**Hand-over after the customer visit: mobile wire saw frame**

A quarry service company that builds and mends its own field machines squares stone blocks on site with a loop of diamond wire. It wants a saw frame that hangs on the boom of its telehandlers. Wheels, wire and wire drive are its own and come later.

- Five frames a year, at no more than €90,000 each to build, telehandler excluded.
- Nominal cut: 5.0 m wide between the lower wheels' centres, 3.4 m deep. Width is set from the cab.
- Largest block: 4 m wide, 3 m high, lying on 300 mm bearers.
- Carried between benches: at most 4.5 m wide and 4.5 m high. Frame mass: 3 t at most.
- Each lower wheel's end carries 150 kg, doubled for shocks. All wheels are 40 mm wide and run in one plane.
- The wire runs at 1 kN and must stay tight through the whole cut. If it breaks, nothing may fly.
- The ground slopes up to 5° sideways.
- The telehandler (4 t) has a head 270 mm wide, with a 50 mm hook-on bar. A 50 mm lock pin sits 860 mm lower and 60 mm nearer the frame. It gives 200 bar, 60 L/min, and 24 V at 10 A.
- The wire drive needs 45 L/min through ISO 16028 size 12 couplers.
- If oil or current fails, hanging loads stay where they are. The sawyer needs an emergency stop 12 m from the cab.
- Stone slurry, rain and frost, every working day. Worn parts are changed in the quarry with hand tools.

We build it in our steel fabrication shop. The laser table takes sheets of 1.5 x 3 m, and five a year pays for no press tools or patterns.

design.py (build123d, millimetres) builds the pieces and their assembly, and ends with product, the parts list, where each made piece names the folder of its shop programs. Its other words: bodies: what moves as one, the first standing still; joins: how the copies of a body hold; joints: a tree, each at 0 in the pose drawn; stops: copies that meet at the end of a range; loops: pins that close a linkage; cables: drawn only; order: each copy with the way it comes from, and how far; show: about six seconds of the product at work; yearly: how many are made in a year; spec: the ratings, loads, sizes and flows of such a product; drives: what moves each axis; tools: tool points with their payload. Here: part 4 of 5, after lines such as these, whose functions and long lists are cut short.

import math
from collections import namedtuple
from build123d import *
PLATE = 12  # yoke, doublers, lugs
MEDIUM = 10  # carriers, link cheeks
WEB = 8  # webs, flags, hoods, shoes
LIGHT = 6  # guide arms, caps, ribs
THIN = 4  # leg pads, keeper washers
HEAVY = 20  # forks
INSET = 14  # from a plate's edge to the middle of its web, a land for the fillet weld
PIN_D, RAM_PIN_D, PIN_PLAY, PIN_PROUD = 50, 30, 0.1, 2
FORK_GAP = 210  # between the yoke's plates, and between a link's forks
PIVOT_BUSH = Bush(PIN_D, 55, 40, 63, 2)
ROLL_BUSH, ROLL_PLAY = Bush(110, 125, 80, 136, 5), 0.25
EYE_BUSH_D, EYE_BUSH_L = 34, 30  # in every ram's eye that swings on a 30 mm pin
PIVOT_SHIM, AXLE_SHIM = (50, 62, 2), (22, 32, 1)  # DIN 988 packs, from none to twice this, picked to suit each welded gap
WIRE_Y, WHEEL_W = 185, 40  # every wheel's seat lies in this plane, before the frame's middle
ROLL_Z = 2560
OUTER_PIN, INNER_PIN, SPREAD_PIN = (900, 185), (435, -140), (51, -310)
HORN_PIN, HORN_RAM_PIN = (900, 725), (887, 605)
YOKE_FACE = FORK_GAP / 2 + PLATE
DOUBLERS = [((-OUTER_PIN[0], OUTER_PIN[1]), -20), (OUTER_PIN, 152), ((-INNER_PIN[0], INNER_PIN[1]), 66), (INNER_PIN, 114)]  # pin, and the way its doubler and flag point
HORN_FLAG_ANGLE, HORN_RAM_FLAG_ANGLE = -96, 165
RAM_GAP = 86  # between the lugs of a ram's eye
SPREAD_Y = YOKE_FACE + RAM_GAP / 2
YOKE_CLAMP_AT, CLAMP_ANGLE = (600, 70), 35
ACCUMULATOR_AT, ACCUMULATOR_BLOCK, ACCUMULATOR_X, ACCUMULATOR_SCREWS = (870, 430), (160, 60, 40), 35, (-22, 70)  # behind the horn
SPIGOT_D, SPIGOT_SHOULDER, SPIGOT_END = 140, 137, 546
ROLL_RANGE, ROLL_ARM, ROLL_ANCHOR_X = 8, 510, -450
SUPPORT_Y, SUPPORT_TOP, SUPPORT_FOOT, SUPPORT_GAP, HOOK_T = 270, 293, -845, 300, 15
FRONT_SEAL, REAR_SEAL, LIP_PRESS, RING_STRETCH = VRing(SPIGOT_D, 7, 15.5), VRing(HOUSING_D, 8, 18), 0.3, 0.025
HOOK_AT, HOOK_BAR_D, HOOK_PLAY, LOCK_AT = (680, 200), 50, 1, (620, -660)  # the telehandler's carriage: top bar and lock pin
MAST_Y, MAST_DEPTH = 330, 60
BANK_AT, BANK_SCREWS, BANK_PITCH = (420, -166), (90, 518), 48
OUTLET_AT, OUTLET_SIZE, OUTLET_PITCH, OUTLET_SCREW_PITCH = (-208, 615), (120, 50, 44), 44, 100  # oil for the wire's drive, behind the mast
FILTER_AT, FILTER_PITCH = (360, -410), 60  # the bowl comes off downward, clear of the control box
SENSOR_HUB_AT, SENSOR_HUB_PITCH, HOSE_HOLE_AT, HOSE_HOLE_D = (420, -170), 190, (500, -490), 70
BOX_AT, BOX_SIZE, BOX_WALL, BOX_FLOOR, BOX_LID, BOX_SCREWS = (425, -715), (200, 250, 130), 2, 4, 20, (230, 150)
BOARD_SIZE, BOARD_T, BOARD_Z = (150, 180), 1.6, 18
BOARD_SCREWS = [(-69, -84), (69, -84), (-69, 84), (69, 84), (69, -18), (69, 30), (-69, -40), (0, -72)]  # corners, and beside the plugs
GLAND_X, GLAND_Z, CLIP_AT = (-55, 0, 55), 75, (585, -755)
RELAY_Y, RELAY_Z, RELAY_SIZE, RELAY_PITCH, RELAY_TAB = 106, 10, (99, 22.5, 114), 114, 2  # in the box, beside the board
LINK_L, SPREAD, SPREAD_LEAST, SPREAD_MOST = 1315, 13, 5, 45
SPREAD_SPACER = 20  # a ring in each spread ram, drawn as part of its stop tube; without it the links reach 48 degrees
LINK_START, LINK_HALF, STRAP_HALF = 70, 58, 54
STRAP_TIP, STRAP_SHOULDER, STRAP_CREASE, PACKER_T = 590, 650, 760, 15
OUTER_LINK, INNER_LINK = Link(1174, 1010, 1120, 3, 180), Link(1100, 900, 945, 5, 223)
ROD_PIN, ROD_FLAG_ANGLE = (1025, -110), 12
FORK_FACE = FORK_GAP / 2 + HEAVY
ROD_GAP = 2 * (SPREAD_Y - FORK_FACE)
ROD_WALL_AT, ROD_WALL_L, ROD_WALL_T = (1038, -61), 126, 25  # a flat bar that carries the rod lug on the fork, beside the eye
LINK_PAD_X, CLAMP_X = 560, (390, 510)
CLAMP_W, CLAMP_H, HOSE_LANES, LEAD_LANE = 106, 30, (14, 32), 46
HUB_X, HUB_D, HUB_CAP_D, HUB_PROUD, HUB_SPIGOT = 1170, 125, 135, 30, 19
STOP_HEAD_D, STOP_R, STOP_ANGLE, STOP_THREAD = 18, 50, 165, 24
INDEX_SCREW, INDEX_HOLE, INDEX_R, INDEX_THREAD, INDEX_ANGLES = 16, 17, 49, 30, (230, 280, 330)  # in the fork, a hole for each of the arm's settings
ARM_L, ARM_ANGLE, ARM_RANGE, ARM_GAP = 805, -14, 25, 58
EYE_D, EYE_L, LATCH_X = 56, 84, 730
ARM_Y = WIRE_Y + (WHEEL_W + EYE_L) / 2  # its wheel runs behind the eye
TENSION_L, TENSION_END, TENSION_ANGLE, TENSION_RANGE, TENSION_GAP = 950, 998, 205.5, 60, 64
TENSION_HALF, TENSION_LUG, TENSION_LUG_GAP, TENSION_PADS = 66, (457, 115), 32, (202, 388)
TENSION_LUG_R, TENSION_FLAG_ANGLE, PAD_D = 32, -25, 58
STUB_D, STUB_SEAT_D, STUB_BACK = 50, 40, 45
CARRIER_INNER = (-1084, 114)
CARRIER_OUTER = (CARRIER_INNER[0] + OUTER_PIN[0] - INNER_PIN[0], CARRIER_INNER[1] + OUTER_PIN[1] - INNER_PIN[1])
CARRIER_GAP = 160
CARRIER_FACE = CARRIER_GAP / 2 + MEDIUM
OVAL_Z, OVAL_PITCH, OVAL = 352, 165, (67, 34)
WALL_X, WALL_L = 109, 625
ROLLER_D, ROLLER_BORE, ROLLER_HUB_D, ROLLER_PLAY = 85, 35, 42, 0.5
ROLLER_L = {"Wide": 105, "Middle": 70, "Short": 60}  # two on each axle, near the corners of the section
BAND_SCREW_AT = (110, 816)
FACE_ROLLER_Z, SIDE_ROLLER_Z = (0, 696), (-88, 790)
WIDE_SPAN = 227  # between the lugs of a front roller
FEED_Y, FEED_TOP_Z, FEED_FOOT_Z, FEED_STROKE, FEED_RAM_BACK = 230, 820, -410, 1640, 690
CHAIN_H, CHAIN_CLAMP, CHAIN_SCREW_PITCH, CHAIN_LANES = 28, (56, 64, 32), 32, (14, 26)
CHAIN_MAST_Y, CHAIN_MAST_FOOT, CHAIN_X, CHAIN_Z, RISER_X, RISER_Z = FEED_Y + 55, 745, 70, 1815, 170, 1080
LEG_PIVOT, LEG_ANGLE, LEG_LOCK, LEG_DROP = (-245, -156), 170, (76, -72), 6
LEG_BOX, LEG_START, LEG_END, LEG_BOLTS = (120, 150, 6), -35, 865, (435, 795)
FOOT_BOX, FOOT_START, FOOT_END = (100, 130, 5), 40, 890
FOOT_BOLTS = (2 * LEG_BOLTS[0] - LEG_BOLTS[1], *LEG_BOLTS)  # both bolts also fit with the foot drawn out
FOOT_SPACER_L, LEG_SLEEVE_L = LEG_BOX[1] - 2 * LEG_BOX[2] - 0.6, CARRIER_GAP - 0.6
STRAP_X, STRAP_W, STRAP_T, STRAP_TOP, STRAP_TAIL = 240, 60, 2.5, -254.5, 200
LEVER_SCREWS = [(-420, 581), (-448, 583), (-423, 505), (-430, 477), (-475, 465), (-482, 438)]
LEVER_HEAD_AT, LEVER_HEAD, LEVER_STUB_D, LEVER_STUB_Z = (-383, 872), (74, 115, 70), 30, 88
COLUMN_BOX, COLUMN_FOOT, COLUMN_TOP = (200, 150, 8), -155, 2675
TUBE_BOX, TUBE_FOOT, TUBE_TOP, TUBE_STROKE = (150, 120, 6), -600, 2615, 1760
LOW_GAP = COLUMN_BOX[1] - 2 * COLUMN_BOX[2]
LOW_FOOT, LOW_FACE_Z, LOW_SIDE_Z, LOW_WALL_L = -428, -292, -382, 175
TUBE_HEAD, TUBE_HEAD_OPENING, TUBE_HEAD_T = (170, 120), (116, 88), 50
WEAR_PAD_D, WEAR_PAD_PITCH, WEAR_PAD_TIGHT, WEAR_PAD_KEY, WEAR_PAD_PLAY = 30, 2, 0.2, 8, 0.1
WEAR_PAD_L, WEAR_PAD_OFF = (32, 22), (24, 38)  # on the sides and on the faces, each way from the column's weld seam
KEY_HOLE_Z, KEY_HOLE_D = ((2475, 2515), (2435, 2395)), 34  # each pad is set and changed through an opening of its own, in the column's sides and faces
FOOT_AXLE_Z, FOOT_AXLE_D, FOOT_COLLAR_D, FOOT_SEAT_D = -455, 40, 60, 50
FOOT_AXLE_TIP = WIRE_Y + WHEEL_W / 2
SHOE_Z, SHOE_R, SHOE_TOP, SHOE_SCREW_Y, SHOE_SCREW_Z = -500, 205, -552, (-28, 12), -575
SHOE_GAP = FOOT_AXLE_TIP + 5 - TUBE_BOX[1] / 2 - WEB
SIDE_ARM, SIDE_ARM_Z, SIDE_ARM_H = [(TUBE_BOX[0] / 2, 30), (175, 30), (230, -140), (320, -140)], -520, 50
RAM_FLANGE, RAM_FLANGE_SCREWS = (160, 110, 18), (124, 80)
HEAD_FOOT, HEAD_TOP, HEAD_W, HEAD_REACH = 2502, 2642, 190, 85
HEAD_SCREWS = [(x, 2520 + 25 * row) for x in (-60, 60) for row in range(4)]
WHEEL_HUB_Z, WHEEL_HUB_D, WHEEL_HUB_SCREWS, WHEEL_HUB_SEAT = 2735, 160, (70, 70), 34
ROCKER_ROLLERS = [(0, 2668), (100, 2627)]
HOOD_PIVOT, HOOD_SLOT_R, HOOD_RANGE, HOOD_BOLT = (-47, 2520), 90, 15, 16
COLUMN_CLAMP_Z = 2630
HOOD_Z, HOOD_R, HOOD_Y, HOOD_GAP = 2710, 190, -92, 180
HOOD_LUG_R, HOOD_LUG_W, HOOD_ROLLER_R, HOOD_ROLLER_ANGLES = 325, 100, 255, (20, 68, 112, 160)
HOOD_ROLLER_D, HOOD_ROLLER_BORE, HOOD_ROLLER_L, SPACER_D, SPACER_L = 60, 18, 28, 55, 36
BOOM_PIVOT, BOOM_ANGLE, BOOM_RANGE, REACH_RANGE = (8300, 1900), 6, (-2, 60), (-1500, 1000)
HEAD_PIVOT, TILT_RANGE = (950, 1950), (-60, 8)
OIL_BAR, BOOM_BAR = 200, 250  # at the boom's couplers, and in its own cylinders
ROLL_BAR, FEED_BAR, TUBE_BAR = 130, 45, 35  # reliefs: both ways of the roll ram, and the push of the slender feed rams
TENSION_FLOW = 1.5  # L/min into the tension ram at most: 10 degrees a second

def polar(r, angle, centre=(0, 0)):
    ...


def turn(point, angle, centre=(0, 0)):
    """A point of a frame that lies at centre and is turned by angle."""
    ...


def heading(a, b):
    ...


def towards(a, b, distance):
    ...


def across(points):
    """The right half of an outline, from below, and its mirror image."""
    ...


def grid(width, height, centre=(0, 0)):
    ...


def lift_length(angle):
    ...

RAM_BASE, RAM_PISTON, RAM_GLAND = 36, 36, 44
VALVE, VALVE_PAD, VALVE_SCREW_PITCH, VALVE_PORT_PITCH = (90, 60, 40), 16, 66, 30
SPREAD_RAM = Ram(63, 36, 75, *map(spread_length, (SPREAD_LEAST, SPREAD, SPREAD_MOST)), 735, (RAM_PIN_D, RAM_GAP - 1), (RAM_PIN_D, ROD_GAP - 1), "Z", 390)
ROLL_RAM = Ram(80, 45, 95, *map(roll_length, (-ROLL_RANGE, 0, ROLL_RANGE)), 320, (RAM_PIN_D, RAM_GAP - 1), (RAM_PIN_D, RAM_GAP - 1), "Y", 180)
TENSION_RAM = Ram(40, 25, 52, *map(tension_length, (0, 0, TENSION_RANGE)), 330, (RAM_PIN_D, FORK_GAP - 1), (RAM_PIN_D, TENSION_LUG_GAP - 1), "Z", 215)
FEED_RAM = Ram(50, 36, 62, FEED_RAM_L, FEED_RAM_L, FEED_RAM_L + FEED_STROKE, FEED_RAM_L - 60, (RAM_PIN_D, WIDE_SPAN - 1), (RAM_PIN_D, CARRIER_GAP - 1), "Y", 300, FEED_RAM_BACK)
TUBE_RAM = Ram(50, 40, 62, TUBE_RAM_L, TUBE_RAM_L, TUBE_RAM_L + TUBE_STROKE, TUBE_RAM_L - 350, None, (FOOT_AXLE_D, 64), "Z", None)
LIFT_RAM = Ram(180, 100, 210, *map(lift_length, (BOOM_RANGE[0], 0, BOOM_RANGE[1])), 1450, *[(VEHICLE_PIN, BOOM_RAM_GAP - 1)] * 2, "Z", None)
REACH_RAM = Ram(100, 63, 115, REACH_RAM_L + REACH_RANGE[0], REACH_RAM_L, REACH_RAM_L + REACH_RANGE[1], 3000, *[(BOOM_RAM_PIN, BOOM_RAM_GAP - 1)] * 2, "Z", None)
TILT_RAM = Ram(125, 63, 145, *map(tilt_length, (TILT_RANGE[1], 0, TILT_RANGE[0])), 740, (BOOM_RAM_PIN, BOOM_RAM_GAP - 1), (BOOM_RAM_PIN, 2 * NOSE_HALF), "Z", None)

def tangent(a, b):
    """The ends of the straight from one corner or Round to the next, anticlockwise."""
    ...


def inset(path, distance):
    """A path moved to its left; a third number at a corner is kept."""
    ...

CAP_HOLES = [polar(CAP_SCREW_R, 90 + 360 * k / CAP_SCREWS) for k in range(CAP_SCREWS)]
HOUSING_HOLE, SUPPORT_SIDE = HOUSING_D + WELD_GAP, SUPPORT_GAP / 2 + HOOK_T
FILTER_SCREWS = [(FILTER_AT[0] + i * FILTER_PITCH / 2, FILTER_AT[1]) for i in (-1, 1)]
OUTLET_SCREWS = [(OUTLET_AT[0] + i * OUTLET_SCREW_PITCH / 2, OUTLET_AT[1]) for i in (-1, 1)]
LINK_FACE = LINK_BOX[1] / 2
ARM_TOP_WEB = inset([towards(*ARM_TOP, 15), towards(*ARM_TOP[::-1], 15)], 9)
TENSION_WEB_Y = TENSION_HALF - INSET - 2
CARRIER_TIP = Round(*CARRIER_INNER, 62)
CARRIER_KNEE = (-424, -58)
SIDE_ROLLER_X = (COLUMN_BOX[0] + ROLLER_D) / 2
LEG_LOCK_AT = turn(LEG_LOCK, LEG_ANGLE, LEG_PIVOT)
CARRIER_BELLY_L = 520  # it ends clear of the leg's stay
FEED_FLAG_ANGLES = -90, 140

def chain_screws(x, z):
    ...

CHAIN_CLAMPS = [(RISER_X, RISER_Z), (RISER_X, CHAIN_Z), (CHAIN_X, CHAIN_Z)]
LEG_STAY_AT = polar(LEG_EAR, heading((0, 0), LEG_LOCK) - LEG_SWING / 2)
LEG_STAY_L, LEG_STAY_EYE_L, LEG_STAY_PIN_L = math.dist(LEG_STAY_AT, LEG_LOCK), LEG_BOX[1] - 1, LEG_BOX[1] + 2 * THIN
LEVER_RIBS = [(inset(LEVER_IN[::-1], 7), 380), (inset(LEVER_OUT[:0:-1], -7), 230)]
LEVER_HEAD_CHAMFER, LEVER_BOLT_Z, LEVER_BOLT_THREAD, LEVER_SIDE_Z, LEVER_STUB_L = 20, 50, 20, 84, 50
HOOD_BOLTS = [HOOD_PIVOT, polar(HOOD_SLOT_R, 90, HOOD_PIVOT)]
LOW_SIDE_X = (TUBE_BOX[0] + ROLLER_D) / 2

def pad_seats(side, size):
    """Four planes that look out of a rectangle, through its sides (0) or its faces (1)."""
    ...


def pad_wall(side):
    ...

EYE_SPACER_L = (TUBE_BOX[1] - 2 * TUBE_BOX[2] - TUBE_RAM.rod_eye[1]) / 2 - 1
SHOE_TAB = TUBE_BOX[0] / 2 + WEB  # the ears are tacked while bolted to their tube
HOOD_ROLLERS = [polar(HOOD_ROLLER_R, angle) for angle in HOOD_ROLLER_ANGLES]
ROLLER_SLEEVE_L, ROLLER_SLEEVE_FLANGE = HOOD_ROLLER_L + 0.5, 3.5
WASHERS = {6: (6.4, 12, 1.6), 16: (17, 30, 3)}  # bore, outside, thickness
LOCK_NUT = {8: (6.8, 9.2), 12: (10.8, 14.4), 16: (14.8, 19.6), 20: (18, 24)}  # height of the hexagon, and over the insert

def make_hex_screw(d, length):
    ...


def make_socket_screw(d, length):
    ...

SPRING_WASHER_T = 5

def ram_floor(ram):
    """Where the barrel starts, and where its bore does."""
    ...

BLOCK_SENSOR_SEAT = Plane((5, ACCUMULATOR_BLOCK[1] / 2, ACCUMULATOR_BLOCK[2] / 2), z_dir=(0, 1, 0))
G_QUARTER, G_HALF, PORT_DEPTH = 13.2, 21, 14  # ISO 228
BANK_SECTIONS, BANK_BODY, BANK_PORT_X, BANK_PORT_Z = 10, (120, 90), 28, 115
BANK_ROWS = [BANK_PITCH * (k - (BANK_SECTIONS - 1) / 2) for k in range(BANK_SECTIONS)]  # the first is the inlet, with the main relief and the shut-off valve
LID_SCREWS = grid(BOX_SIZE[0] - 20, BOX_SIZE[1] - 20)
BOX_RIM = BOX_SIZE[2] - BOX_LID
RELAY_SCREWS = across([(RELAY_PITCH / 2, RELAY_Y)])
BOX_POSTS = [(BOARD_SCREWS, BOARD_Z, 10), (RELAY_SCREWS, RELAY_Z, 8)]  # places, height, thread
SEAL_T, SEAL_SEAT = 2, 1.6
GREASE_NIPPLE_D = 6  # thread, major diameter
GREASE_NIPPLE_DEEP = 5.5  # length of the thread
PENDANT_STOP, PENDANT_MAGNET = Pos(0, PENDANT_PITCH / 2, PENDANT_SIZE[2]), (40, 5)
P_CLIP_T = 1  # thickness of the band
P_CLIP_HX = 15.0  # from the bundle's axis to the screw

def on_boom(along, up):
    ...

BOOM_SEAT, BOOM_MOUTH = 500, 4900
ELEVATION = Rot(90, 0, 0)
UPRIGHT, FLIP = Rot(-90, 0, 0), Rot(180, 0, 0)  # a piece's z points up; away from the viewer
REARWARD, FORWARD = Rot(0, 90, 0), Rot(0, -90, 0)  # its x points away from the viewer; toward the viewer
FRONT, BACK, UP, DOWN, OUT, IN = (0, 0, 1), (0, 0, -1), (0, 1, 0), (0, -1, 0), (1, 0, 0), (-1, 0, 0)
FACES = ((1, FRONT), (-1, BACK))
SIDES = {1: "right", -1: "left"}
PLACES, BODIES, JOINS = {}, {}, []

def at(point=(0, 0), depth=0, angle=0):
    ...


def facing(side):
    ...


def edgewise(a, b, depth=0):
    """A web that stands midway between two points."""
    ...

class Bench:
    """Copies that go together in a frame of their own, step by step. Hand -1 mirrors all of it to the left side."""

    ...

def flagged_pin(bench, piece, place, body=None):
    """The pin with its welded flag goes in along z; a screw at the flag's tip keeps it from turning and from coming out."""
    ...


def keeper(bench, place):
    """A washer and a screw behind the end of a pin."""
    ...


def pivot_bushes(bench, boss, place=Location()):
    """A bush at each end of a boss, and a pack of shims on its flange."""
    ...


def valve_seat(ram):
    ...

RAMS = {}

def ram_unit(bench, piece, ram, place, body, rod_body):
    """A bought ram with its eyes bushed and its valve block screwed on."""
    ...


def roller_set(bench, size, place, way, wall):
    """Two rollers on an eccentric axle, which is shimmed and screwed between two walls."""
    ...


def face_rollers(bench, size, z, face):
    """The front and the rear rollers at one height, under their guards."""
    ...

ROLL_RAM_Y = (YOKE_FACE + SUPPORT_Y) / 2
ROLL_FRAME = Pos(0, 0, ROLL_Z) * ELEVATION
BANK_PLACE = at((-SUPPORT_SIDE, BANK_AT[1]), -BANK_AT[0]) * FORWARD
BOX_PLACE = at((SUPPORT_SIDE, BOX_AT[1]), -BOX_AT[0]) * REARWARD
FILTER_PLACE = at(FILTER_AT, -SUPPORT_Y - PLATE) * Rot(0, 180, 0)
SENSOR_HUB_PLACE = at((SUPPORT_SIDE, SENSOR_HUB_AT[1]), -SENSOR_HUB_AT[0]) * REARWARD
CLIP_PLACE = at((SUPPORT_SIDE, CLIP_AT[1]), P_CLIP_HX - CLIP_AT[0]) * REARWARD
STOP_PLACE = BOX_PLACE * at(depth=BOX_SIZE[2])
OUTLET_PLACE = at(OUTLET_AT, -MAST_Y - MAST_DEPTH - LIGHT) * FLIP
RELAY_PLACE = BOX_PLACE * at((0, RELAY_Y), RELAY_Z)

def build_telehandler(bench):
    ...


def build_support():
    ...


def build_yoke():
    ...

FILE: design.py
def build_saw_head():
    bench = build_support()
    bench.fit(build_yoke(), FRONT, 500)
    cap = bench.aside("roll cap", body="yoke")
    bench.step([cap.copy("Roll cap", at(depth=-SPIGOT_END - PLATE / 2) * FLIP)], BACK, 300)
    bench.step([cap.copy("Cap screw", at((x, -y), -SPIGOT_END - PLATE) * FLIP) for x, y in CAP_HOLES], BACK, 60)
    bench.fit(ram_unit(bench, "Roll", ROLL_RAM, at((ROLL_ANCHOR_X, -ROLL_ARM), -ROLL_RAM_Y) * UPRIGHT, "roll barrel", "roll rod"), DOWN, 550)
    reach = RAM_GAP / 2 + PLATE
    flagged_pin(bench, "Ram pin", at((ROLL_ANCHOR_X, -ROLL_ARM), reach - ROLL_RAM_Y, 180))
    flagged_pin(bench, "Ram pin", at((0, -ROLL_ARM), -reach - ROLL_RAM_Y) * FLIP, "yoke")
    bench.insert("Valve bank", BANK_PLACE, travel=300)
    bench.insert("Bank screw", *[BANK_PLACE * at(hole, PLATE) for hole in grid(*BANK_SCREWS)])
    bench.insert("Pressure sensor", BANK_PLACE * at((0, BANK_ROWS[0]), BANK_BODY[1]))
    bench.insert("Drive outlet", OUTLET_PLACE)
    bench.insert("Valve screw", *[at(hole, -MAST_Y - MAST_DEPTH - LIGHT - OUTLET_SIZE[2]) * FLIP for hole in OUTLET_SCREWS])
    bench.insert("Oil filter", FILTER_PLACE, travel=500)
    bench.insert("Filter screw", *[at(hole, -SUPPORT_Y) for hole in FILTER_SCREWS], travel=40)
    bench.insert("Sensor hub", SENSOR_HUB_PLACE, travel=300)
    bench.insert("Sensor screw", *[SENSOR_HUB_PLACE * at((0, i * SENSOR_HUB_PITCH / 2), 6) for i in (-1, 1)])
    bench.insert("Control box", BOX_PLACE, travel=400)
    bench.insert("Box screw", *[BOX_PLACE * at(hole, BOX_FLOOR) for hole in grid(*BOX_SCREWS)], travel=150)
    glands = [BOX_PLACE * at((x, -BOX_SIZE[1] / 2), GLAND_Z) * Rot(90, 0, 0) for x in GLAND_X]
    for place in glands:
        bench.step([bench.copy(piece, place) for piece in ("Gland body", "Gland seal", "Gland dome")], DOWN, 50)
    nuts = [bench.copy("Gland nut", place) for place in glands]
    bench.steps.append({"put": nuts, "path": [bench.way((0, 25, 0)), bench.way((100, 0, 0))]})
    bench.step([bench.copy(piece, CLIP_PLACE) for piece in ("Clip band", "Clip liner")], OUT, 100)
    clip_leg = CLIP_PLACE * at((P_CLIP_HX, 0), 2 * P_CLIP_T + 0.2)
    bench.insert("Washer M6", clip_leg)
    bench.insert("Band screw", clip_leg * at(depth=WASHERS[6][2]))
    bench.insert("Control board", BOX_PLACE * at(depth=BOARD_Z), travel=150)
    bench.insert("Board screw", *[BOX_PLACE * at(hole, BOARD_Z + BOARD_T) for hole in BOARD_SCREWS], travel=150)
    bench.insert("Safety relay", RELAY_PLACE, travel=150)
    bench.insert("Board screw", *[BOX_PLACE * at(hole, RELAY_Z + RELAY_TAB) for hole in RELAY_SCREWS], travel=150)
    bench.put("Lid seal", BOX_PLACE * at(depth=BOX_RIM - SEAL_SEAT), OUT, even="x")
    lid = bench.aside("lid", STOP_PLACE)
    lid.put("Control lid", FLIP)
    lid.step([lid.copy("Stop body", at()), lid.copy("Stop head", at(), body="stop button")], FRONT, 50)
    lid.put("Stop nut", at(), BACK, 50)
    lid.put("Stop contacts", at(), BACK, 50)
    bench.fit(lid, OUT)
    bench.insert("Lid screw", *[BOX_PLACE * at(hole, BOX_SIZE[2]) for hole in LID_SCREWS])
    return bench


def build_link(kind, link, pin_at, hand):
    name = f"{SIDES[hand]} {kind.lower()} link"
    bench = Bench(name, name, ROLL_FRAME * at(pin_at, 0, SPREAD - 90), hand)
    tube = bench.put(f"{kind} tube", at(), even="y")
    for x, way in ((LINK_START - LIGHT / 2, IN), (link.end + LIGHT / 2, OUT)):
        bench.put("Link cap", at((x, 0)) * REARWARD * at(angle=90), way, weld=tube)
    cheeks = [bench.put("Link cheek", at(depth=side * (LINK_FACE + MEDIUM / 2)), way, weld=tube) for side, way in FACES]
    boss = bench.put("Pivot boss", at(), even="y", weld=cheeks)
    forks = []
    for (side, way), twin in zip(FACES, "ab"):
        strap_copy = bench.put(f"{kind} strap {twin}", at(), way, weld=tube)
        packer_copy = bench.put(f"{kind} packer", at(depth=side * (LINK_FACE + PACKER_T / 2)), way, weld=tube)
        forks.append(bench.put(f"{kind} fork", at(depth=side * (FORK_GAP + HEAVY) / 2), way, weld=[packer_copy, strap_copy]))
    if link is INNER_LINK:
        bench.put("Hub tube", at((HUB_X, 0)), OUT, even="y", weld=forks)
        bench.put("Link pad", at((LINK_PAD_X, 0), LINK_FACE + MEDIUM / 2), weld=tube)
        wall = bench.put("Rod lug wall", at(ROD_WALL_AT, SPREAD_Y) * UPRIGHT, weld=forks[0])
        bench.put("Rod lug", at(depth=FORK_FACE + ROD_GAP + PLATE / 2), weld=wall)
    else:
        for x in CLAMP_X:
            hose_clamp(bench, at((x, 0), -LINK_FACE) * FLIP)
    pivot_bushes(bench, boss)
    return bench, forks[0]


def hose_clamp(bench, place):
    bench.insert("Hose clamp", place)
    bench.insert("Clamp screw", place * at(depth=CLAMP_H))


def chain_clamp(bench, place):
    bench.insert("Chain clamp", place * at(angle=90))
    bench.insert("Clamp screw", *[place * at(hole, CHAIN_CLAMP[2]) for hole in chain_screws(0, 0)], travel=50)


CARRIER_FRAME = ROLL_FRAME * at(polar(LINK_L, SPREAD - 90, INNER_PIN)) * at(CARRIER_INNER).inverse()
CARRIER_CLAMP = at(LEVER_SCREWS[0], -CARRIER_FACE, CLAMP_ANGLE) * FLIP


def build_carrier(hand):
    bench = Bench(f"{SIDES[hand]} wing", f"{SIDES[hand]} carrier", CARRIER_FRAME, hand)
    middle = (CARRIER_GAP + MEDIUM) / 2
    front = bench.put("Carrier plate", at(depth=middle))
    webs = [bench.put("Guide wall", edgewise((side * WALL_X, OVAL_Z - WALL_L / 2), (side * WALL_X, OVAL_Z + WALL_L / 2)), BACK, weld=front) for side in SIDES]
    webs += [bench.put(piece, at(), BACK, weld=front) for piece in ("Carrier back web", "Window top web", "Window sill web")]
    belly = inset(list(tangent(CARRIER_TIP, CARRIER_KNEE)), INSET)
    webs.append(bench.put("Carrier belly web", edgewise(towards(*belly, 75), towards(*belly, 75 + CARRIER_BELLY_L)), BACK, weld=front))
    rear = bench.put("Carrier plate", at(depth=-middle), BACK, weld=webs)
    bosses = [bench.put("Pivot boss", at(pin_at), even="y", weld=[front, rear]) for pin_at in (CARRIER_INNER, CARRIER_OUTER)]
    feed_lugs = []
    for (side, way), base in zip(FACES, (front, rear)):
        bench.put("Guide top band", at(depth=side * (CARRIER_FACE + WEB / 2)), way, weld=base)
        bench.put("Guide low band", at(depth=side * (CARRIER_FACE + WEB / 2)), way, weld=base)
        for z in FACE_ROLLER_Z:
            for end in SIDES:
                x = end * (WIDE_SPAN + PLATE) / 2
                if side < 0 and z > 0:
                    feed_lugs.append(bench.put("Feed top lug", at((x, 0)) * REARWARD, way, weld=base))
                else:
                    bench.put("Roller lug", at((x, z), side * CARRIER_FACE) * (FORWARD if side > 0 else REARWARD), way, weld=base)
    bench.put("Chain mast", at(depth=-CHAIN_MAST_Y - MEDIUM / 2), BACK, weld=feed_lugs)
    for boss, pin_at in zip(bosses, (CARRIER_INNER, CARRIER_OUTER)):
        pivot_bushes(bench, boss, at(pin_at))
    for side, _ in FACES:
        bench.insert("Band screw", *[at(hole, side * (CARRIER_FACE + WEB)) * facing(side) for hole in across([BAND_SCREW_AT])], travel=25)
    for clamp in CHAIN_CLAMPS:
        chain_clamp(bench, at(clamp, -CHAIN_MAST_Y - MEDIUM) * FLIP if clamp[0] == RISER_X else at(clamp, -CHAIN_MAST_Y))
    return bench


def build_column(wing):
    bench = wing.aside("column", body=f"{SIDES[wing.hand]} column")
    column = bench.put("Column", UPRIGHT, even="x")
    bench.put("Column cap", at((0, COLUMN_TOP + PLATE / 2)) * UPRIGHT, UP, weld=column)
    plates = [bench.put("Housing plate", at(depth=side * (LOW_GAP + WEB) / 2), DOWN, weld=column) for side, _ in FACES]
    for end, way in ((1, OUT), (-1, IN)):
        bench.put("Housing wall", at((end * (COLUMN_BOX[0] - WEB) / 2, COLUMN_FOOT - LOW_WALL_L / 2)) * REARWARD, way, weld=[column, *plates])
        cheek = at((end * (CARRIER_GAP + PLATE) / 2, 0))
        bench.put("Housing cheek", cheek * at(depth=COLUMN_BOX[1] / 2) * FORWARD, FRONT, weld=plates[0])
        bench.put("Feed foot lug", cheek * REARWARD, BACK, weld=plates[1])
    return bench


def build_feed_tube(wing):
    bench = wing.aside("feed tube", body=f"{SIDES[wing.hand]} feed tube")
    tube = bench.put("Feed tube", UPRIGHT, even="x")
    arm = bench.put("Side arm", at((0, SIDE_ARM_Z)) * UPRIGHT, OUT, weld=tube)
    bench.put("Side arm gusset", at((0, SIDE_ARM_Z + (SIDE_ARM_H + WEB) / 2)) * UPRIGHT, OUT, weld=[tube, arm])
    ring = at((0, TUBE_TOP + TUBE_HEAD_T / 2)) * UPRIGHT
    bench.put("Tube head", ring, UP, weld=tube)
    span = [size - 2 * (COLUMN_BOX[2] + WEAR_PAD_PLAY) for size in COLUMN_BOX[:2]]
    for side, piece in enumerate(("Side wear pad", "Face wear pad")):
        for seat in pad_seats(side, span):
            bench.insert(piece, ring * seat.location, travel=50)
    return bench


def build_wing(hand):
    """A carrier with its column, feed tube and rams: it is built lying down, and then hung on the links."""
    wing, side_name = build_carrier(hand), SIDES[hand]
    for z in FACE_ROLLER_Z:
        face_rollers(wing, "Wide", z, CARRIER_FACE)
    for z, way in zip(SIDE_ROLLER_Z, (DOWN, UP)):
        for end in SIDES:
            roller_set(wing, "Middle", at((end * SIDE_ROLLER_X, z)), way, MEDIUM + WEB)
    hose_clamp(wing, CARRIER_CLAMP)
    wing.fit(build_column(wing), DOWN, 3100)
    wing.fit(build_feed_tube(wing), DOWN, 3200)
    column, tube = f"{side_name} column", f"{side_name} feed tube"
    wing.body = column
    face_rollers(wing, "Middle", LOW_FACE_Z, COLUMN_BOX[1] / 2)
    for side, heights in enumerate(KEY_HOLE_Z):
        for seat, z in zip(pad_seats(side, COLUMN_BOX), 2 * (heights[::hand] if side else heights)):  # both columns are drilled alike, not as mirror images
            wing.insert("Pad plug", at((0, z)) * UPRIGHT * seat.location, travel=60, press=BODIES[column][0])
    for end, way in ((1, OUT), (-1, (-0.8, -0.6, 0))):
        roller_set(wing, "Short", at((end * LOW_SIDE_X, LOW_SIDE_Z)), way, WEB)
    wing.fit(ram_unit(wing, "Tube", TUBE_RAM, at((0, COLUMN_TOP + PLATE), 0, -90), column, tube), UP, 3300)
    wing.insert("Flange screw", *[at((0, COLUMN_TOP + PLATE + RAM_FLANGE[2])) * UPRIGHT * at(hole) for hole in grid(*RAM_FLANGE_SCREWS)])
    wing.body = tube
    wing.step([wing.copy("Eye spacer", at((0, FOOT_AXLE_Z), side * (TUBE_RAM.rod_eye[1] + EYE_SPACER_L) / 2)) for side, _ in FACES], DOWN, 250)
    wing.insert("Foot axle", at((0, FOOT_AXLE_Z), TUBE_BOX[1] / 2), travel=250)
    for (side, way), face in zip(FACES, (FOOT_AXLE_TIP, TUBE_BOX[1] / 2)):
        wing.put("Axle washer", at((0, FOOT_AXLE_Z), side * (face + PLATE / 2)), way)
        wing.insert("Axle screw", at((0, FOOT_AXLE_Z), side * (face + PLATE)) * facing(side), travel=65)
    carrier = wing.body = f"{side_name} carrier"
    wing.fit(ram_unit(wing, "Feed", FEED_RAM, at((0, FEED_TOP_Z), -FEED_Y, -90) * FLIP, f"{side_name} feed barrel", f"{side_name} feed rod"), path=[(0, -FEED_RAM_BACK - 110, 0), (0, 0, -300)])
    for side, outward in ((1, REARWARD), (-1, FORWARD)):
        flagged_pin(wing, "Trunnion pin", at((side * (WIDE_SPAN / 2 + PLATE), FEED_TOP_Z), -FEED_Y) * outward * at(angle=FEED_FLAG_ANGLES[0]), carrier)
    flagged_pin(wing, "Feed pin", at((CARRIER_GAP / 2 + PLATE, FEED_FOOT_Z), -FEED_Y) * REARWARD * at(angle=FEED_FLAG_ANGLES[1]), column)
    fit_leg(wing)
    fit_lever(wing)
    fit_shoe(wing, tube)
    fit_head(wing, column)
    return wing


def through_bolt(bench, bolt, nut, place, grip):
    name = bench.insert(bolt, place * at(depth=grip / 2), travel=grip + 60)[0]
    bench.insert(nut, place * at(depth=-grip / 2) * FLIP, travel=50)
    return name


def fit_leg(wing):
    # The legs prop the frame while it hangs on the boom. They are no stand: before it is unhitched, it is slung from its lashing rings.
    frame = at(LEG_PIVOT, 0, LEG_ANGLE)
    leg = wing.aside("leg", frame)
    tube = leg.put("Leg tube", at())
    pads = [leg.put("Leg pad", at(depth=side * (LEG_BOX[1] + THIN) / 2), way, weld=tube) for side, way in FACES]
    leg.insert("Leg sleeve", at(), travel=LEG_SLEEVE_L + 20, weld=pads)
    stay = leg.aside("stay", at(LEG_STAY_AT, 0, heading(LEG_STAY_AT, LEG_LOCK)))
    web = stay.put("Leg stay", edgewise((0, 0), (LEG_STAY_L, 0)))
    stay.put("Leg stay eye", at(), IN, weld=web)
    stay.put("Leg sleeve", at((LEG_STAY_L, 0)), OUT, weld=web)
    leg.fit(stay, (1, 0, 0))
    leg.insert("Leg stay pin", at(LEG_STAY_AT), travel=LEG_STAY_PIN_L + 20, weld=pads)
    leg.put("Leg collar", at((LEG_END + MEDIUM / 2, LEG_DROP)) * REARWARD * at(angle=90), OUT, weld=tube)
    foot = leg.aside("foot")
    foot_tube = foot.put("Foot tube", at())
    foot.put("Leg foot", at((FOOT_END + MEDIUM / 2, LEG_DROP)) * REARWARD * at(angle=90), OUT, weld=foot_tube)
    foot.insert("Foot spacer", *[at((x, LEG_DROP)) for x in FOOT_BOLTS], travel=160, weld=foot_tube)
    leg.fit(foot, OUT, 900)
    for x in LEG_BOLTS:
        through_bolt(leg, "Foot bolt", "Nut M16", at((x, LEG_DROP)), LEG_BOX[1])
    wing.fit(leg, (-0.5, -0.866, 0), 600)
    for hole in (LEG_PIVOT, LEG_LOCK_AT):
        through_bolt(wing, "Leg bolt", "Nut M20", at(hole), 2 * CARRIER_FACE)
    strap_copy = wing.copy("Leg strap", frame * Plane((STRAP_X, 0, 0), (0, 1, 0), (1, 0, 0)).location, "y")
    wing.steps.append({"put": [strap_copy], "in_place": "tied"})
    JOINS.append([strap_copy, tube, "tie"])


def fit_lever(wing):
    lever = wing.aside("lever", at(depth=CARRIER_FACE))
    base = lever.put("Lever plate", at(depth=WEB / 2))
    head = lever.put("Lever head", at(LEVER_HEAD_AT), UP, even="x", weld=base)
    for piece, ((top, foot), _) in zip(("Long lever rib", "Short lever rib"), LEVER_RIBS):
        start = towards(top, foot, abs(LIGHT / 2 / math.tan(math.radians(heading(top, foot)))) - (top[1] - LEVER_HEAD_AT[1]) / math.sin(math.radians(heading(top, foot))))
        lever.put(piece, at(start, WEB, heading(top, foot)) * Rot(90, 0, 0), weld=[base, head])
    stub = at(LEVER_HEAD_AT) * at((0, LEVER_STUB_Z))
    lever.insert("Lever stub", stub * at(depth=LEVER_HEAD[2]))
    keeper(lever, stub)
    lever.insert("Lever head screw", at(LEVER_HEAD_AT) * at((0, LEVER_BOLT_Z), LEVER_HEAD[2]))
    lever.insert("Lever head screw", at(LEVER_HEAD_AT) * at((-LEVER_HEAD[0] / 2, LEVER_SIDE_Z), LEVER_HEAD[2] / 2) * FORWARD)
    wing.fit(lever)
    wing.insert("Lever screw", *[at(hole, CARRIER_FACE + WEB) for hole in LEVER_SCREWS])

def fit_shoe(wing, body):
    shoe, face = wing.aside("shoe", body=body), TUBE_BOX[1] / 2
    back = shoe.put("Shoe back", at(depth=face + WEB / 2))
    sole = shoe.put("Shoe sole", at(depth=face + WEB + SHOE_GAP / 2), weld=back)
    shoe.put("Shoe lip", at(depth=face + WEB + SHOE_GAP + WEB / 2), weld=sole)
    for side in SIDES:
        shoe.put("Shoe ear", at((side * (SHOE_TAB - WEB / 2), 0)) * REARWARD, BACK, weld=back)
    wing.fit(shoe, DOWN)
    for side, outward, way in ((1, REARWARD, OUT), (-1, FORWARD, IN)):
        bolts = [at((side * SHOE_TAB, SHOE_SCREW_Z), -y) * outward for y in SHOE_SCREW_Y]
        wing.step([shoe.copy("Shoe screw", bolt, "y") for bolt in bolts], way, 40)
        nuts = [shoe.copy("Nut M12", bolt * at(depth=-WEB - TUBE_BOX[2]) * FLIP, "y") for bolt in bolts]
        wing.steps.append({"put": nuts, "path": [wing.way((-side * 25, 0, 0)), wing.way((0, -150, 0))]})


HOODS = {}
HOOD_CHEEK_X = COLUMN_BOX[0] / 2 + SPACER_L


def hood_rollers(bench, holes, depth):
    bench.insert("Hood roller", *[at(hole, depth) for hole in holes], travel=60)
    bench.insert("Roller sleeve", *[at(hole, depth) for hole in holes], travel=60)
    bench.insert("Hood roller screw", *[at(hole, depth + ROLLER_SLEEVE_L + ROLLER_SLEEVE_FLANGE) for hole in holes], travel=60)


def fit_head(wing, body):
    wing.body, face = body, COLUMN_BOX[1] / 2
    head = wing.aside("head bracket")
    back = head.put("Head back", at(depth=face + WEB / 2))
    shelf = head.put("Head shelf", at((0, HEAD_TOP + WEB / 2), face + HEAD_REACH / 2) * UPRIGHT, UP, weld=back)
    for side in SIDES:
        head.put("Head gusset", at((side * (HEAD_W - WEB) / 2, 0), face + WEB) * FORWARD, DOWN, weld=[back, shelf])
    if wing.hand < 0:
        hub_face = WIRE_Y - WHEEL_W / 2 - WHEEL_HUB_SEAT  # a flat wheel on its flange runs in the wire's plane
        head.put("Hub plate", at(depth=hub_face - PLATE / 2) * Rot(0, 180, 0), UP, weld=shelf)
        head.insert("Wheel hub", at((0, WHEEL_HUB_Z), hub_face))
        head.insert("Bank screw", *[at(hole, hub_face - PLATE) * FLIP for hole in grid(*WHEEL_HUB_SCREWS, (0, WHEEL_HUB_Z))], travel=40)
    else:
        head.put("Rocker plate", at(depth=face + HEAD_REACH + WEB / 2), weld=shelf)
        hood_rollers(head, ROCKER_ROLLERS, face + HEAD_REACH + WEB)
    wing.fit(head)
    wing.insert("Head screw", *[at(hole, face + WEB) for hole in HEAD_SCREWS])
    chain_clamp(wing, at((CHAIN_X, COLUMN_CLAMP_Z), -face) * FLIP)

    hood = wing.aside("hood", body=f"{SIDES[wing.hand]} hood")
    centre, ring_depths = (0, HOOD_Z), (WEB - HOOD_Y, 2 * WEB + HOOD_GAP - HOOD_Y)
    ring = hood.put("Hood ring", at(centre, ring_depths[0] - WEB / 2))
    cheeks = [hood.put("Hood cheek", at((side * (HOOD_CHEEK_X + WEB / 2), 0)) * REARWARD, BACK, weld=ring) for side in SIDES]
    bridges = [hood.put("Hood bridge", at(polar(HOOD_LUG_R - INSET, angle, centre), ring_depths[0] + HOOD_GAP / 2, angle + 90) * Rot(90, 0, 0), weld=ring) for angle in (45, 135)]
    hood.put("Hood ring", at(centre, ring_depths[1] - WEB / 2), weld=bridges)
    holes = [(x, z + HOOD_Z) for x, z in HOOD_ROLLERS]
    hood_rollers(hood, holes, ring_depths[0])
    hood.insert("Hood ring screw", *[at(hole, ring_depths[1]) for hole in holes], travel=60)  # the front ring's rollers run behind it
    for piece, behind in (("Hood roller", 0), ("Roller sleeve", 0), ("Nut M8", ROLLER_SLEEVE_L + ROLLER_SLEEVE_FLANGE)):
        hood.insert(piece, *[at(hole, ring_depths[1] - WEB - behind) * FLIP for hole in holes], travel=60)
    bolts = [at((0, z), -y) for y, z in HOOD_BOLTS]
    for outward in (REARWARD, FORWARD):
        wing.insert("Hood spacer", *[bolt * outward * at(depth=COLUMN_BOX[0] / 2) for bolt in bolts])
    wing.fit(hood, UP, 500)
    washers = [wing.insert("Washer M16", *[bolt * outward * at(depth=HOOD_CHEEK_X + WEB) for bolt in bolts]) for outward in (REARWARD, FORWARD)]
    screws = [wing.insert("Hood screw", *[bolt * outward * at(depth=HOOD_CHEEK_X + WEB + WASHERS[HOOD_BOLT][2]) for bolt in bolts], travel=70) for outward in (REARWARD, FORWARD)]  # 80 N m
    HOODS[wing.hand] = cheeks[0], washers[0][1], screws[0][1]


ARM_TURN = ARM_ANGLE - (SPREAD - 90)  # of the guide arm on its link


def build_guide_arm(link):
    arm = link.aside("guide arm", at((HUB_X, 0), 0, ARM_TURN), f"{SIDES[link.hand]} guide arm")
    stop = at(depth=FORK_FACE, angle=STOP_ANGLE - ARM_TURN)
    hub = arm.put("Arm hub", stop, even="y")
    rear = arm.put("Arm side", at(depth=ARM_Y - (ARM_GAP + LIGHT) / 2), OUT, weld=hub)
    webs = [arm.put("Arm top web", edgewise(*ARM_TOP_WEB, ARM_Y), UP, weld=rear), arm.put("Arm keel web", at(depth=ARM_Y), DOWN, weld=rear)]
    front = arm.put("Arm side", at(depth=ARM_Y + (ARM_GAP + LIGHT) / 2), OUT, 900, weld=[hub, *webs])
    arm.put("Arm eye", at((ARM_L, 0), ARM_Y), even="y", weld=[front, rear])
    latch = polar(-LIGHT / 2, heading(*ARM_TOP_WEB) + 90, towards(*ARM_TOP_WEB, ARM_TOP_WEB[0][0] - LATCH_X))
    arm.put("Arm latch", at(latch, ARM_Y, heading(*ARM_TOP_WEB[::-1])) * REARWARD, UP, weld=webs[0])
    stop_screw = arm.insert("Stop screw", stop * at((STOP_R, 0)) * FLIP)[0]  # its head runs in the fork's slot
    return arm, hub, stop_screw


TENSION_FRAME = at(HORN_PIN, 0, TENSION_ANGLE)
TENSION_EYE = turn(TENSION_LUG, TENSION_ANGLE, HORN_PIN)


def build_tension_arm():
    arm = Bench("tension arm", "tension arm", ROLL_FRAME * TENSION_FRAME)
    middle, face = (TENSION_GAP + WEB) / 2, TENSION_GAP / 2 + WEB
    rear = arm.put("Tension side", at(depth=-middle))
    stub = arm.put("Tension stub", at((TENSION_L, 0), -STUB_BACK), weld=rear)
    webs = [arm.put("Tension top web", at(), weld=rear), arm.put("Tension low web", edgewise((55, TENSION_WEB_Y), (955, TENSION_WEB_Y)), weld=rear)]
    for (side, _), piece in zip(FACES, ("Tension lug", "Tension rear lug")):
        arm.put(piece, at(depth=side * (TENSION_LUG_GAP + MEDIUM) / 2), UP, weld=webs[1])
    front = arm.put("Tension side", at(depth=middle), weld=[stub, *webs])
    boss = arm.put("Pivot boss", at(), weld=[front, rear])
    for x in TENSION_PADS:
        arm.put("Tension pad", at((x, 0), face + MEDIUM / 2), weld=front)
    pivot_bushes(arm, boss)
    ram = TENSION_FRAME.inverse() * at(HORN_RAM_PIN, 0, heading(HORN_RAM_PIN, TENSION_EYE)) * FLIP
    arm.fit(ram_unit(arm, "Tension", TENSION_RAM, ram, "tension barrel", "tension rod"), UP)
    flagged_pin(arm, "Tension pin", at(TENSION_LUG, -TENSION_LUG_GAP / 2 - MEDIUM, TENSION_FLAG_ANGLE) * FLIP)
    return arm


floor = Bench("floor", "telehandler", ELEVATION)
build_telehandler(floor)
head = build_saw_head()
floor.fit(head, path=[(0, 90, 0), (0, 0, 500)])
flagged_pin(floor, "Lock pin", at((SUPPORT_SIDE, ROLL_Z + LOCK_AT[1]), -LOCK_AT[0]) * REARWARD * at(angle=110), "head")
PIN_FACE = YOKE_FACE + PLATE
LINK_WAY = (*polar(1, SPREAD - 90), 0)
ROD_EYE = turn(ROD_PIN, SPREAD - 90, INNER_PIN)
INDEX_PLACE = at(polar(INDEX_R, INDEX_ANGLES[0], (HUB_X, 0)), FORK_GAP / 2) * FLIP
yoke, links, wings, guide_arms, index_screws = {}, {}, {}, {}, {}
for hand in SIDES:
    yoke[hand] = bench = Bench(SIDES[hand], "yoke", ROLL_FRAME, hand)
    bench.steps = floor.steps
    for kind, link, pin_at in (("Outer", OUTER_LINK, OUTER_PIN), ("Inner", INNER_LINK, INNER_PIN)):
        links[kind, hand] = build_link(kind, link, pin_at, hand)
        bench.fit(links[kind, hand][0], LINK_WAY, 350)
        angle = dict(DOUBLERS)[hand * pin_at[0], pin_at[1]]
        flagged_pin(bench, "Pivot pin", at(pin_at, PIN_FACE, angle if hand > 0 else 180 - angle))
    wings[hand] = build_wing(hand)
    bench.fit(wings[hand], (*polar(1, -20), 0), 900)
    for kind, link, pin_at in (("Outer", OUTER_LINK, OUTER_PIN), ("Inner", INNER_LINK, INNER_PIN)):
        flagged_pin(bench, "Pivot pin", at(pin_at, 0, SPREAD - 90) * at((LINK_L, 0), FORK_FACE, link.flag_angle), links[kind, hand][0].body)
    inner, inner_frame = links["Inner", hand][0], at(INNER_PIN, 0, SPREAD - 90)
    ram = at(SPREAD_PIN, SPREAD_Y, heading(SPREAD_PIN, ROD_EYE))
    bench.fit(ram_unit(bench, "Spread", SPREAD_RAM, ram, f"{SIDES[hand]} spread barrel", f"{SIDES[hand]} spread rod"), path=[(-45, -30, 0), (-30, -70, 0), (0, 0, 300)])
    flagged_pin(bench, "Ram pin", at(SPREAD_PIN, YOKE_FACE + RAM_GAP + PLATE, 90))
    flagged_pin(bench, "Ram pin", inner_frame * at(ROD_PIN, FORK_FACE + ROD_GAP + PLATE, ROD_FLAG_ANGLE), inner.body)
    guide_arms[hand] = build_guide_arm(inner)
    arm = guide_arms[hand][0]
    bench.fit(arm, FRONT, 200)
    bench.step([arm.copy("Axle washer", at(depth=-FORK_FACE - PLATE / 2))], BACK, 100)
    bench.step([arm.copy("Spring washer", at(depth=-FORK_FACE - PLATE - SPRING_WASHER_T / 2))], BACK, 100)
    bench.step([arm.copy("Hub screw", at(depth=-FORK_FACE - PLATE - SPRING_WASHER_T) * FLIP, "y")], BACK, 320)
    # Class 10.9, it bears 4.6 kN m alone against the 2.5 of a wheel's load; its key goes through the rear fork
    index_screws[hand] = inner.copy("Index screw", INDEX_PLACE, "y", f"{SIDES[hand]} index screw")
    bench.steps.append({"put": [index_screws[hand]], "path": [inner.way((0, 0, -60)), inner.way((0, -250, 0))]})
yoke[1].fit(build_tension_arm(), (*polar(1, 140), 0), 500)
flagged_pin(yoke[1], "Pivot pin", at(HORN_PIN, PIN_FACE, HORN_FLAG_ANGLE))
flagged_pin(yoke[1], "Long ram pin", at(HORN_RAM_PIN, PIN_FACE, HORN_RAM_FLAG_ANGLE))


# ---------------------------------------------------------------- materials and bought parts

S355, CRMO, STAINLESS, POM = "structural steel S355", "alloy steel 42CrMo4", "stainless steel 304", "acetal (POM)"
PAINT, BLACK, ZINC = "#c4c7ce paint", "#26262a zinc", "zinc steel"
OTHER_STOCK = {
    **dict.fromkeys(["Pivot pin", "Lock pin", "Ram pin", "Long ram pin", "Feed pin", "Trunnion pin", "Tension pin"], (CRMO, "black paint")),  # the shanks are hard chromed
    **dict.fromkeys(["Pivot flag", "Ram flag", "Hood spacer"], (S355, "black paint")),
    "Roll spigot": (CRMO, "chrome"),
    "Lever stub": (CRMO, BLACK),
    "Tension stub": (S355, "steel"),
    **dict.fromkeys(["Foot axle", "Wide axle", "Middle axle", "Short axle"], (CRMO, ZINC)),
    **dict.fromkeys(["Wide guard", "Narrow guard"], (STAINLESS, STAINLESS)),
    **dict.fromkeys(["Side wear pad", "Face wear pad", "Pad plug", "Hood roller"], (POM, "white plastic")),
    **dict.fromkeys(["Roller sleeve", "Keeper washer", "Eye spacer"], (S355, BLACK)),
    "Control board": ("FR4", "green"),
}
SCREWS = {  # those without a lock nut or spring washer go in with threadlocker
    "Flag screw": ("ISO4017", 12, 20, ZINC),
    "Axle screw": ("ISO4017", 20, 45, BLACK),
    "Guard screw": ("ISO4017", 6, 10, ZINC),
    "Cap screw": ("ISO4017", 16, 35, ZINC),
    "Bank screw": ("ISO4017", 10, 25, ZINC),
    "Filter screw": ("ISO4017", 8, 25, ZINC),
    "Flange screw": ("ISO4017", 12, 30, ZINC),
    "Lever screw": ("ISO4017", 8, 16, ZINC),
    "Lever head screw": ("ISO4017", 12, 16, BLACK),
    "Clamp screw": ("ISO4017", 8, 40, ZINC),
    "Shoe screw": ("ISO4017", 12, 30, BLACK),
    "Head screw": ("ISO4017", 8, 16, ZINC),
    "Foot bolt": ("ISO4017", 16, 180, BLACK),
    "Leg bolt": ("ISO4017", 20, 210, BLACK),
    "Hub screw": ("ISO4017", 20, 280, BLACK),
    "Hood screw": ("ISO4017", HOOD_BOLT, 55, BLACK),
    "Hood ring screw": ("ISO4017", 8, 55, BLACK),
    "Index screw": ("ISO4762", INDEX_SCREW, 45, BLACK),
    "Stop screw": ("ISO4762", 12, 20, ZINC),
    "Band screw": ("ISO4762", 6, 16, ZINC),
    "Valve screw": ("ISO4762", 8, 50, ZINC),
    "Hood roller screw": ("ISO4762", 8, 40, BLACK),
    "Sensor screw": ("ISO4762", 6, 16, ZINC),
    "Box screw": ("ISO4762", 6, 16, ZINC),
    "Lid screw": ("ISO4762", 6, 30, ZINC),
    "Board screw": ("ISO4762", 4, 8, ZINC),
}
PITCH = {4: 0.7, 6: 1, 8: 1.25, 10: 1.5, 12: 1.75, 16: 2, 20: 2.5, G_QUARTER: 1.337, G_HALF: 1.814}


def make_screw(piece):
    standard, d, length, _ = SCREWS[piece]
    return (make_hex_screw if standard == "ISO4017" else make_socket_screw)(d, length)


def thread(d, start, end, pitch=None, male=False):
    return {"male": male, "d": d, "pitch": pitch or PITCH[d], "from": list(start), "to": list(end)}


def port_thread(d, seat, depth=PORT_DEPTH, pitch=None):
    return thread(d, seat.origin, seat.offset(-depth).origin, pitch)


def bought(name, material, finish, grams, threads=()):
    return {"bought": name, "material": material, "finish": finish, "grams": round(grams)} | ({"threads": list(threads)} if threads else {})


def ram_entries(piece, ram, name=None, spacer=0):
    """The mass of barrel and rod is that of their steel, with the oil."""
    name = name or f"hydraulic cylinder {ram.bore}/{ram.rod} x {ram.open - ram.closed + spacer:.0f} with CAN position sensor{', trunnion mounted' if ram.back else ''}{f', {spacer} mm spacer ring on the rod inside' if spacer else ''}, 250 bar"
    steel = 7.85e-3 * math.pi / 4
    barrel = steel * ((ram.tube**2 - 0.89 * ram.bore**2) * (ram.front - ram_floor(ram)[0]) + ram.tube**2 * 110)
    rod = steel * (ram.rod**2 * (ram.closed + ram.back) + ram.bore**2 * RAM_PISTON)
    holes = [valve_seat(ram) * at((i * VALVE_SCREW_PITCH / 2, 0)) for i in (-1, 1)] if name != TELEHANDLER else []
    threads = [thread(8, hole.position, (hole * at(depth=-14)).position) for hole in holes]
    return {f"{piece} barrel": bought(name, "steel", PAINT, barrel, threads), f"{piece} rod": bought(name, "steel, hard chromed", "chrome", rod)}


def bush_entry(bush, grams):
    return bought(f"flanged dry-running composite bush {bush.bore} x {bush.outer} x {bush.length}, flange {bush.flange}", "filament-wound composite with PTFE", "dark grey plastic", grams)


TELEHANDLER = "telehandler 4 t, 75 kW, with a hydraulic cylinder each for lift, reach and tilt, load-sensing pump, EN 15000 load moment limiter, and 200 bar and 24 V at its head"
TELEHANDLER_KG = {  # an estimate, 11 t in all
    "Chassis": ("steel", "#ece6de paint", 5200), "Cab": ("steel", "black paint", 450), "Cab glass": ("glass", "clear", 60), "Engine bay": ("steel", "black paint", 900),
    "Bonnet": ("ABS", "#ece6de plastic", 30), "Boom": ("steel", PAINT, 800), "Boom slide": ("steel", PAINT, 650), "Boom head": ("steel", PAINT, 180),
    "Vehicle axle": ("steel", "black paint", 480), "Rim": ("steel", "#ece6de paint", 55), "Tyre": ("rubber", "black rubber", 110), "Stabiliser": ("steel", "black paint", 240),
    "Stabiliser keeper": ("steel", BLACK, 0.5), "Lug keeper": ("steel", BLACK, 0.5), "Headlamp": ("ABS", "black plastic", 4), "Headlamp lens": ("PC", "chrome", 0.3),
}  # fmt: skip
BANK = f"load-sensing proportional valve bank, 7 sections with port reliefs, 1 reducing section with tank port, 1 one-way motor section, inlet with {OIL_BAR} bar relief and shut-off valve, 60 L/min, coils 24 V 0.8 A"
PENDANT = "pendant station with emergency stop, 2 NC, and reset button, IP66, 15 m lead"
GLAND = "cable gland M20 x 1.5, cable 7 to 13 mm, nylon, IP68"
BUTTON = "emergency stop button 22 mm, 40 mm head, twist release, 2 NC"
CLIP = "P-clip 12 mm, band 15 wide, rubber-lined steel, M6"
BOUGHT = {
    **{piece: {"bought": f"{standard} M{d}x{length}", "finish": finish} for piece, (standard, d, length, finish) in SCREWS.items()},
    **{f"Nut M{d}": {"bought": f"ISO7040 M{d}"} for d in LOCK_NUT},
    **{f"Washer M{d}": {"bought": f"ISO7089 M{d}"} for d in WASHERS},
    "Pivot bush": bush_entry(PIVOT_BUSH, 36),
    "Roll bush": bush_entry(ROLL_BUSH, 460),
    "Eye bush": bought(f"dry-running composite bush {RAM_PIN_D} x {EYE_BUSH_D} x {EYE_BUSH_L}, 140 MPa", "filament-wound composite with PTFE", "dark grey plastic", 12),
    **{piece: bought("shim ring {} x {} x {}, steel, DIN 988".format(*size), "steel", "steel", grams) for piece, size, grams in (("Pivot shim", PIVOT_SHIM, 17), ("Axle shim", AXLE_SHIM, 3))},
    **{f"{end} roll seal": bought(f"V-ring VS-{ring.seat}, NBR", "rubber NBR", "black rubber", grams) for end, ring, grams in (("Front", FRONT_SEAL, 33), ("Rear", REAR_SEAL, 48))},
    "Grease nipple": bought("grease nipple M6, DIN 71412 A, straight", ZINC, ZINC, 3, [thread(GREASE_NIPPLE_D, (0, 0, -GREASE_NIPPLE_DEEP), (0, 0, 0), male=True)]),
    **{
        f"{size} roller": bought(f"guide roller {ROLLER_D} x {length}, bore {ROLLER_BORE}, polyurethane tread 93 Shore A, sealed (2RS), 7 kN", "steel, with a polyurethane tread", "#b5875a plastic", 20 * length)
        for size, length in ROLLER_L.items()
    },
    **ram_entries("Spread", SPREAD_RAM, spacer=SPREAD_SPACER),
    **ram_entries("Roll", ROLL_RAM),
    **ram_entries("Tension", TENSION_RAM),
    **ram_entries("Feed", FEED_RAM),
    **ram_entries("Tube", TUBE_RAM),
    **ram_entries("Lift", LIFT_RAM, TELEHANDLER),
    **ram_entries("Reach", REACH_RAM, TELEHANDLER),
    **ram_entries("Tilt", TILT_RAM, TELEHANDLER),
    **{piece: bought(TELEHANDLER, material, finish, 1000 * kg) for piece, (material, finish, kg) in TELEHANDLER_KG.items()},
    "Holding valve": bought("double counterbalance valve, set to 250 bar, pilot ratio 4, flange mounted, G3/8 unions", "steel", PAINT, 1900),
    "Roll valve": bought(f"double counterbalance valve with full-flow relief, set to {ROLL_BAR} bar, pilot ratio 4, flange mounted, G3/8 unions", "steel", PAINT, 1900),
    "Rod side valve": bought("single counterbalance valve for the rod side, set to 210 bar, pilot ratio 8, flange mounted, G3/8 unions", "steel", PAINT, 1750),
    "Flow valve": bought(
        f"pressure-compensated flow regulator, {TENSION_FLOW} L/min into the piston side and free out of it, 0.8 mm orifice in the rod side, flange mounted, G3/8 unions, 350 bar", "steel", PAINT, 1750
    ),
    "Drive outlet": bought("coupler block with two flat-face couplers ISO 16028 size 12, G1/2 unions, 60 L/min, 250 bar", "steel", ZINC, 2700),
    "Accumulator block": bought(
        "accumulator safety block with 210 bar relief, bleed, normally open dump valve 24 V 0.8 A with 1 mm orifice, tank union, G1/2 accumulator port, G1/4 gauge port", "steel", ZINC, 3200,
        [port_thread(G_HALF, Plane((ACCUMULATOR_X, 0, ACCUMULATOR_BLOCK[2])), PORT_DEPTH + 2), port_thread(G_QUARTER, BLOCK_SENSOR_SEAT)],
    ),
    "Accumulator": bought("diaphragm accumulator 0.75 L, 210 bar, G1/2, charged to 60 bar", "steel", "black paint", 2800, [thread(G_HALF, (0, 0, 0), (0, 0, -PORT_DEPTH), male=True)]),
    "Valve bank": bought(BANK, "cast iron", "black paint", 46500, [port_thread(G_QUARTER, Plane((0, BANK_ROWS[0], BANK_BODY[1])))]),
    "Pressure sensor": bought("pressure sensor 400 bar, G1/4, CAN, 24 V 1 W", STAINLESS, STAINLESS, 90, [thread(G_QUARTER, (0, 0, 0), (0, 0, -12), male=True)]),
    "Oil filter": bought("pressure filter 10 um, 60 L/min, 280 bar", "steel", "black paint", 4200, [thread(8, (i * FILTER_PITCH / 2, 0, 0), (i * FILTER_PITCH / 2, 0, 18)) for i in (-1, 1)]),
    "Control box": bought(
        "die-cast enclosure 250 x 200 x 130, IP66, base", "aluminium A380", PAINT, 1450,
        [thread(4, (*hole, top), (*hole, top - depth)) for holes, top, depth in BOX_POSTS for hole in holes] + [thread(6, (*hole, BOX_RIM), (*hole, BOX_RIM - 16)) for hole in LID_SCREWS],
    ),
    "Control lid": bought("die-cast enclosure 250 x 200 x 130, IP66, lid", "aluminium A380", PAINT, 420),
    "Lid seal": bought("flat gasket for enclosure 250 x 200, NBR, 2 mm", "rubber NBR", "black rubber", 5),
    "Spring washer": bought("conical spring washer DIN 6796 M20, 21 x 45 x 5", "spring steel", BLACK, 49),
    "Gland body": bought(GLAND, "pa6", "light grey plastic", 6.5, [thread(20, (0, 0, 1), (0, 0, -8), 1.5, True)]),
    "Gland seal": bought(GLAND, "rubber", "black rubber", 2),
    "Gland dome": bought(GLAND, "pa6", "light grey plastic", 4),
    "Gland nut": bought(GLAND, "pa6", "light grey plastic", 2, [thread(20, (0, 0, -2), (0, 0, -8), 1.5)]),
    "Stop body": bought(BUTTON, "pa6", "black plastic", 14, [thread(22, (0, 0, -13), (0, 0, -0.5), 1.5, True)]),
    "Stop head": bought(BUTTON, "pa6", "red plastic", 14),
    "Stop nut": bought(BUTTON, "pa6", "grey plastic", 4, [thread(22, (0, 0, -8), (0, 0, -2), 1.5)]),
    "Stop contacts": bought(BUTTON, "pa6", "grey plastic", 28),
    "Safety relay": bought("safety relay, two channels, monitored reset, 4 NO of 5 A DC-13, 24 V 2.5 W", "pa6", "yellow plastic", 190),
    "Pendant": bought(PENDANT, "PC", "yellow plastic", 520),
    "Pendant magnet": {"bought": "MAGNET {}x{}".format(*PENDANT_MAGNET)},
    "Pendant head": bought(PENDANT, "pa6", "red plastic", 14),
    "Clip band": bought(CLIP, ZINC, ZINC, 10),
    "Clip liner": bought(CLIP, "rubber", "black rubber", 2) | {"flexible": True},
    "Tilt sensor": bought("inclinometer, two axes, CAN, IP69K, 24 V 1 W", "aluminium 6061-T6", "black anodised", 150),
    "Sensor hub": bought("distributor, eleven M12 sockets for CAN sensors and one wired through for a valve, IP67", "pa6", "black plastic", 320),
    "Hose clamp": bought("hose clamp block, four hoses DN6 and two cables", "PP", "black plastic", 85),
    "Chain clamp": bought("strain relief block for a drag chain 64 x 28, two hoses DN6 and two cables", "PP", "black plastic", 85),
    "Lashing ring": bought("weld-on lashing point, 5 t", S355, PAINT, 1700),
    "Wheel hub": bought("flanged wheel hub with sealed bearings, 160 mm", "steel", "black paint", 6200, [thread(10, (*hole, 0), (*hole, 20)) for hole in grid(*WHEEL_HUB_SCREWS)]),
    "Leg strap": bought("lashing strap 60 mm, polyester webbing", "fabric", "black fabric", 190),
}  # fmt: skip
MADE_THREADS = {
    "Tube head": [port_thread(WEAR_PAD_D, seat, pad_wall(side), WEAR_PAD_PITCH) for side in (0, 1) for seat in pad_seats(side, TUBE_HEAD)],
    **{piece: [thread(WEAR_PAD_D, (0, 0, 0), (0, 0, -length), WEAR_PAD_PITCH, True)] for piece, length in zip(("Side wear pad", "Face wear pad"), WEAR_PAD_L)},
}


def piece_entry(piece):
    material, finish = OTHER_STOCK.get(piece, (S355, PAINT))
    threads = {"threads": MADE_THREADS[piece]} if piece in MADE_THREADS else {}
    return BOUGHT.get(piece) or {"folder": piece.lower().replace(" ", "_"), "material": material, "finish": finish} | threads


# ---------------------------------------------------------------- axes

JOINTS, LOOPS, STOPS, DRIVES = [], [], [], []


def hinge(name, on, moves, bench, point, axis=FRONT, span=None, **more):
    """Positive is anticlockwise about axis on the right side, and its mirror image on the left."""
    way = [bench.hand * v for v in bench.way(axis)]
    JOINTS.append({"name": name, "type": "hinge", "on": on, "moves": moves, "at": bench.point(*point), "axis": way} | ({"range": list(span)} if span else {}) | more)


def slide(name, on, moves, bench, way, span, parts=None):
    JOINTS.append({"name": name, "type": "slide", "on": on, "moves": moves, "at": bench.point(0, 0, 0), "axis": bench.way(way), "range": list(span)})
    STOPS.extend({"joint": name, "at": end, "between": parts} for end in span if parts)


def push(ram, bar=OIL_BAR):
    return bar / 10 * math.pi / 4 * ram.bore**2


def pull(ram, bar=OIL_BAR):
    return push(ram, bar) - bar / 10 * math.pi / 4 * ram.rod**2


def least_torque(force, length, low, high):
    """In N m: the ram's force on the shorter of its lever arms at the two ends of the range."""
    return force * min(abs(length(angle + 0.5) - length(angle - 0.5)) for angle in (low, high)) / math.radians(1) / 1000


def drive(joint, parts, most, speed, brake=True):
    """most is what the ram gives at its pressure, the way that lifts the load; a tenth goes in its seals."""
    # The brake is the ram's load-holding valve
    DRIVES.append({"joint": joint, "by": parts, "rated": round(0.9 * most, -1), "peak": round(most, -1), "speed": speed, "brake": brake})


def pinned_ram(name, ram, unit, parts, on, works):
    """A ram that swings on one body and pushes another."""
    axis = FRONT if ram.pin_axis == "Z" else UP
    hinge(f"{name} ram swing", on, f"{name} barrel", unit, (0, 0, 0), axis)
    slide(f"{name} ram", f"{name} barrel", f"{name} rod", unit, OUT, (ram.closed - ram.posed, ram.open - ram.posed), parts)
    LOOPS.append({"between": [f"{name} rod", works], "at": unit.point(ram.posed, 0, 0), "axis": unit.way(axis)})


vehicle = Bench("vehicle", "telehandler", Plane.YZ.location)
hinge("boom lift", "telehandler", "boom", vehicle, (*BOOM_PIVOT, 0), BACK, BOOM_RANGE)
pinned_ram("lift", LIFT_RAM, *RAMS["Lift", 1], "telehandler", "boom")
drive("boom lift", RAMS["Lift", 1][1], least_torque(push(LIFT_RAM, BOOM_BAR), lift_length, *BOOM_RANGE), 5)
slide("boom reach", "boom", "boom slide", vehicle.aside("boom", at(on_boom(BOOM_MOUTH, 0), 0, 180 - BOOM_ANGLE)), OUT, REACH_RANGE, ["Boom-1", "Boom slide-1"])
pinned_ram("reach", REACH_RAM, *RAMS["Reach", 1], "boom", "boom slide")
drive("boom reach", RAMS["Reach", 1][1], push(REACH_RAM, BOOM_BAR), 250)
hinge("head tilt", "boom slide", "head", vehicle, (*HEAD_PIVOT, 0), BACK, TILT_RANGE)
pinned_ram("tilt", TILT_RAM, *RAMS["Tilt", 1], "boom slide", "head")
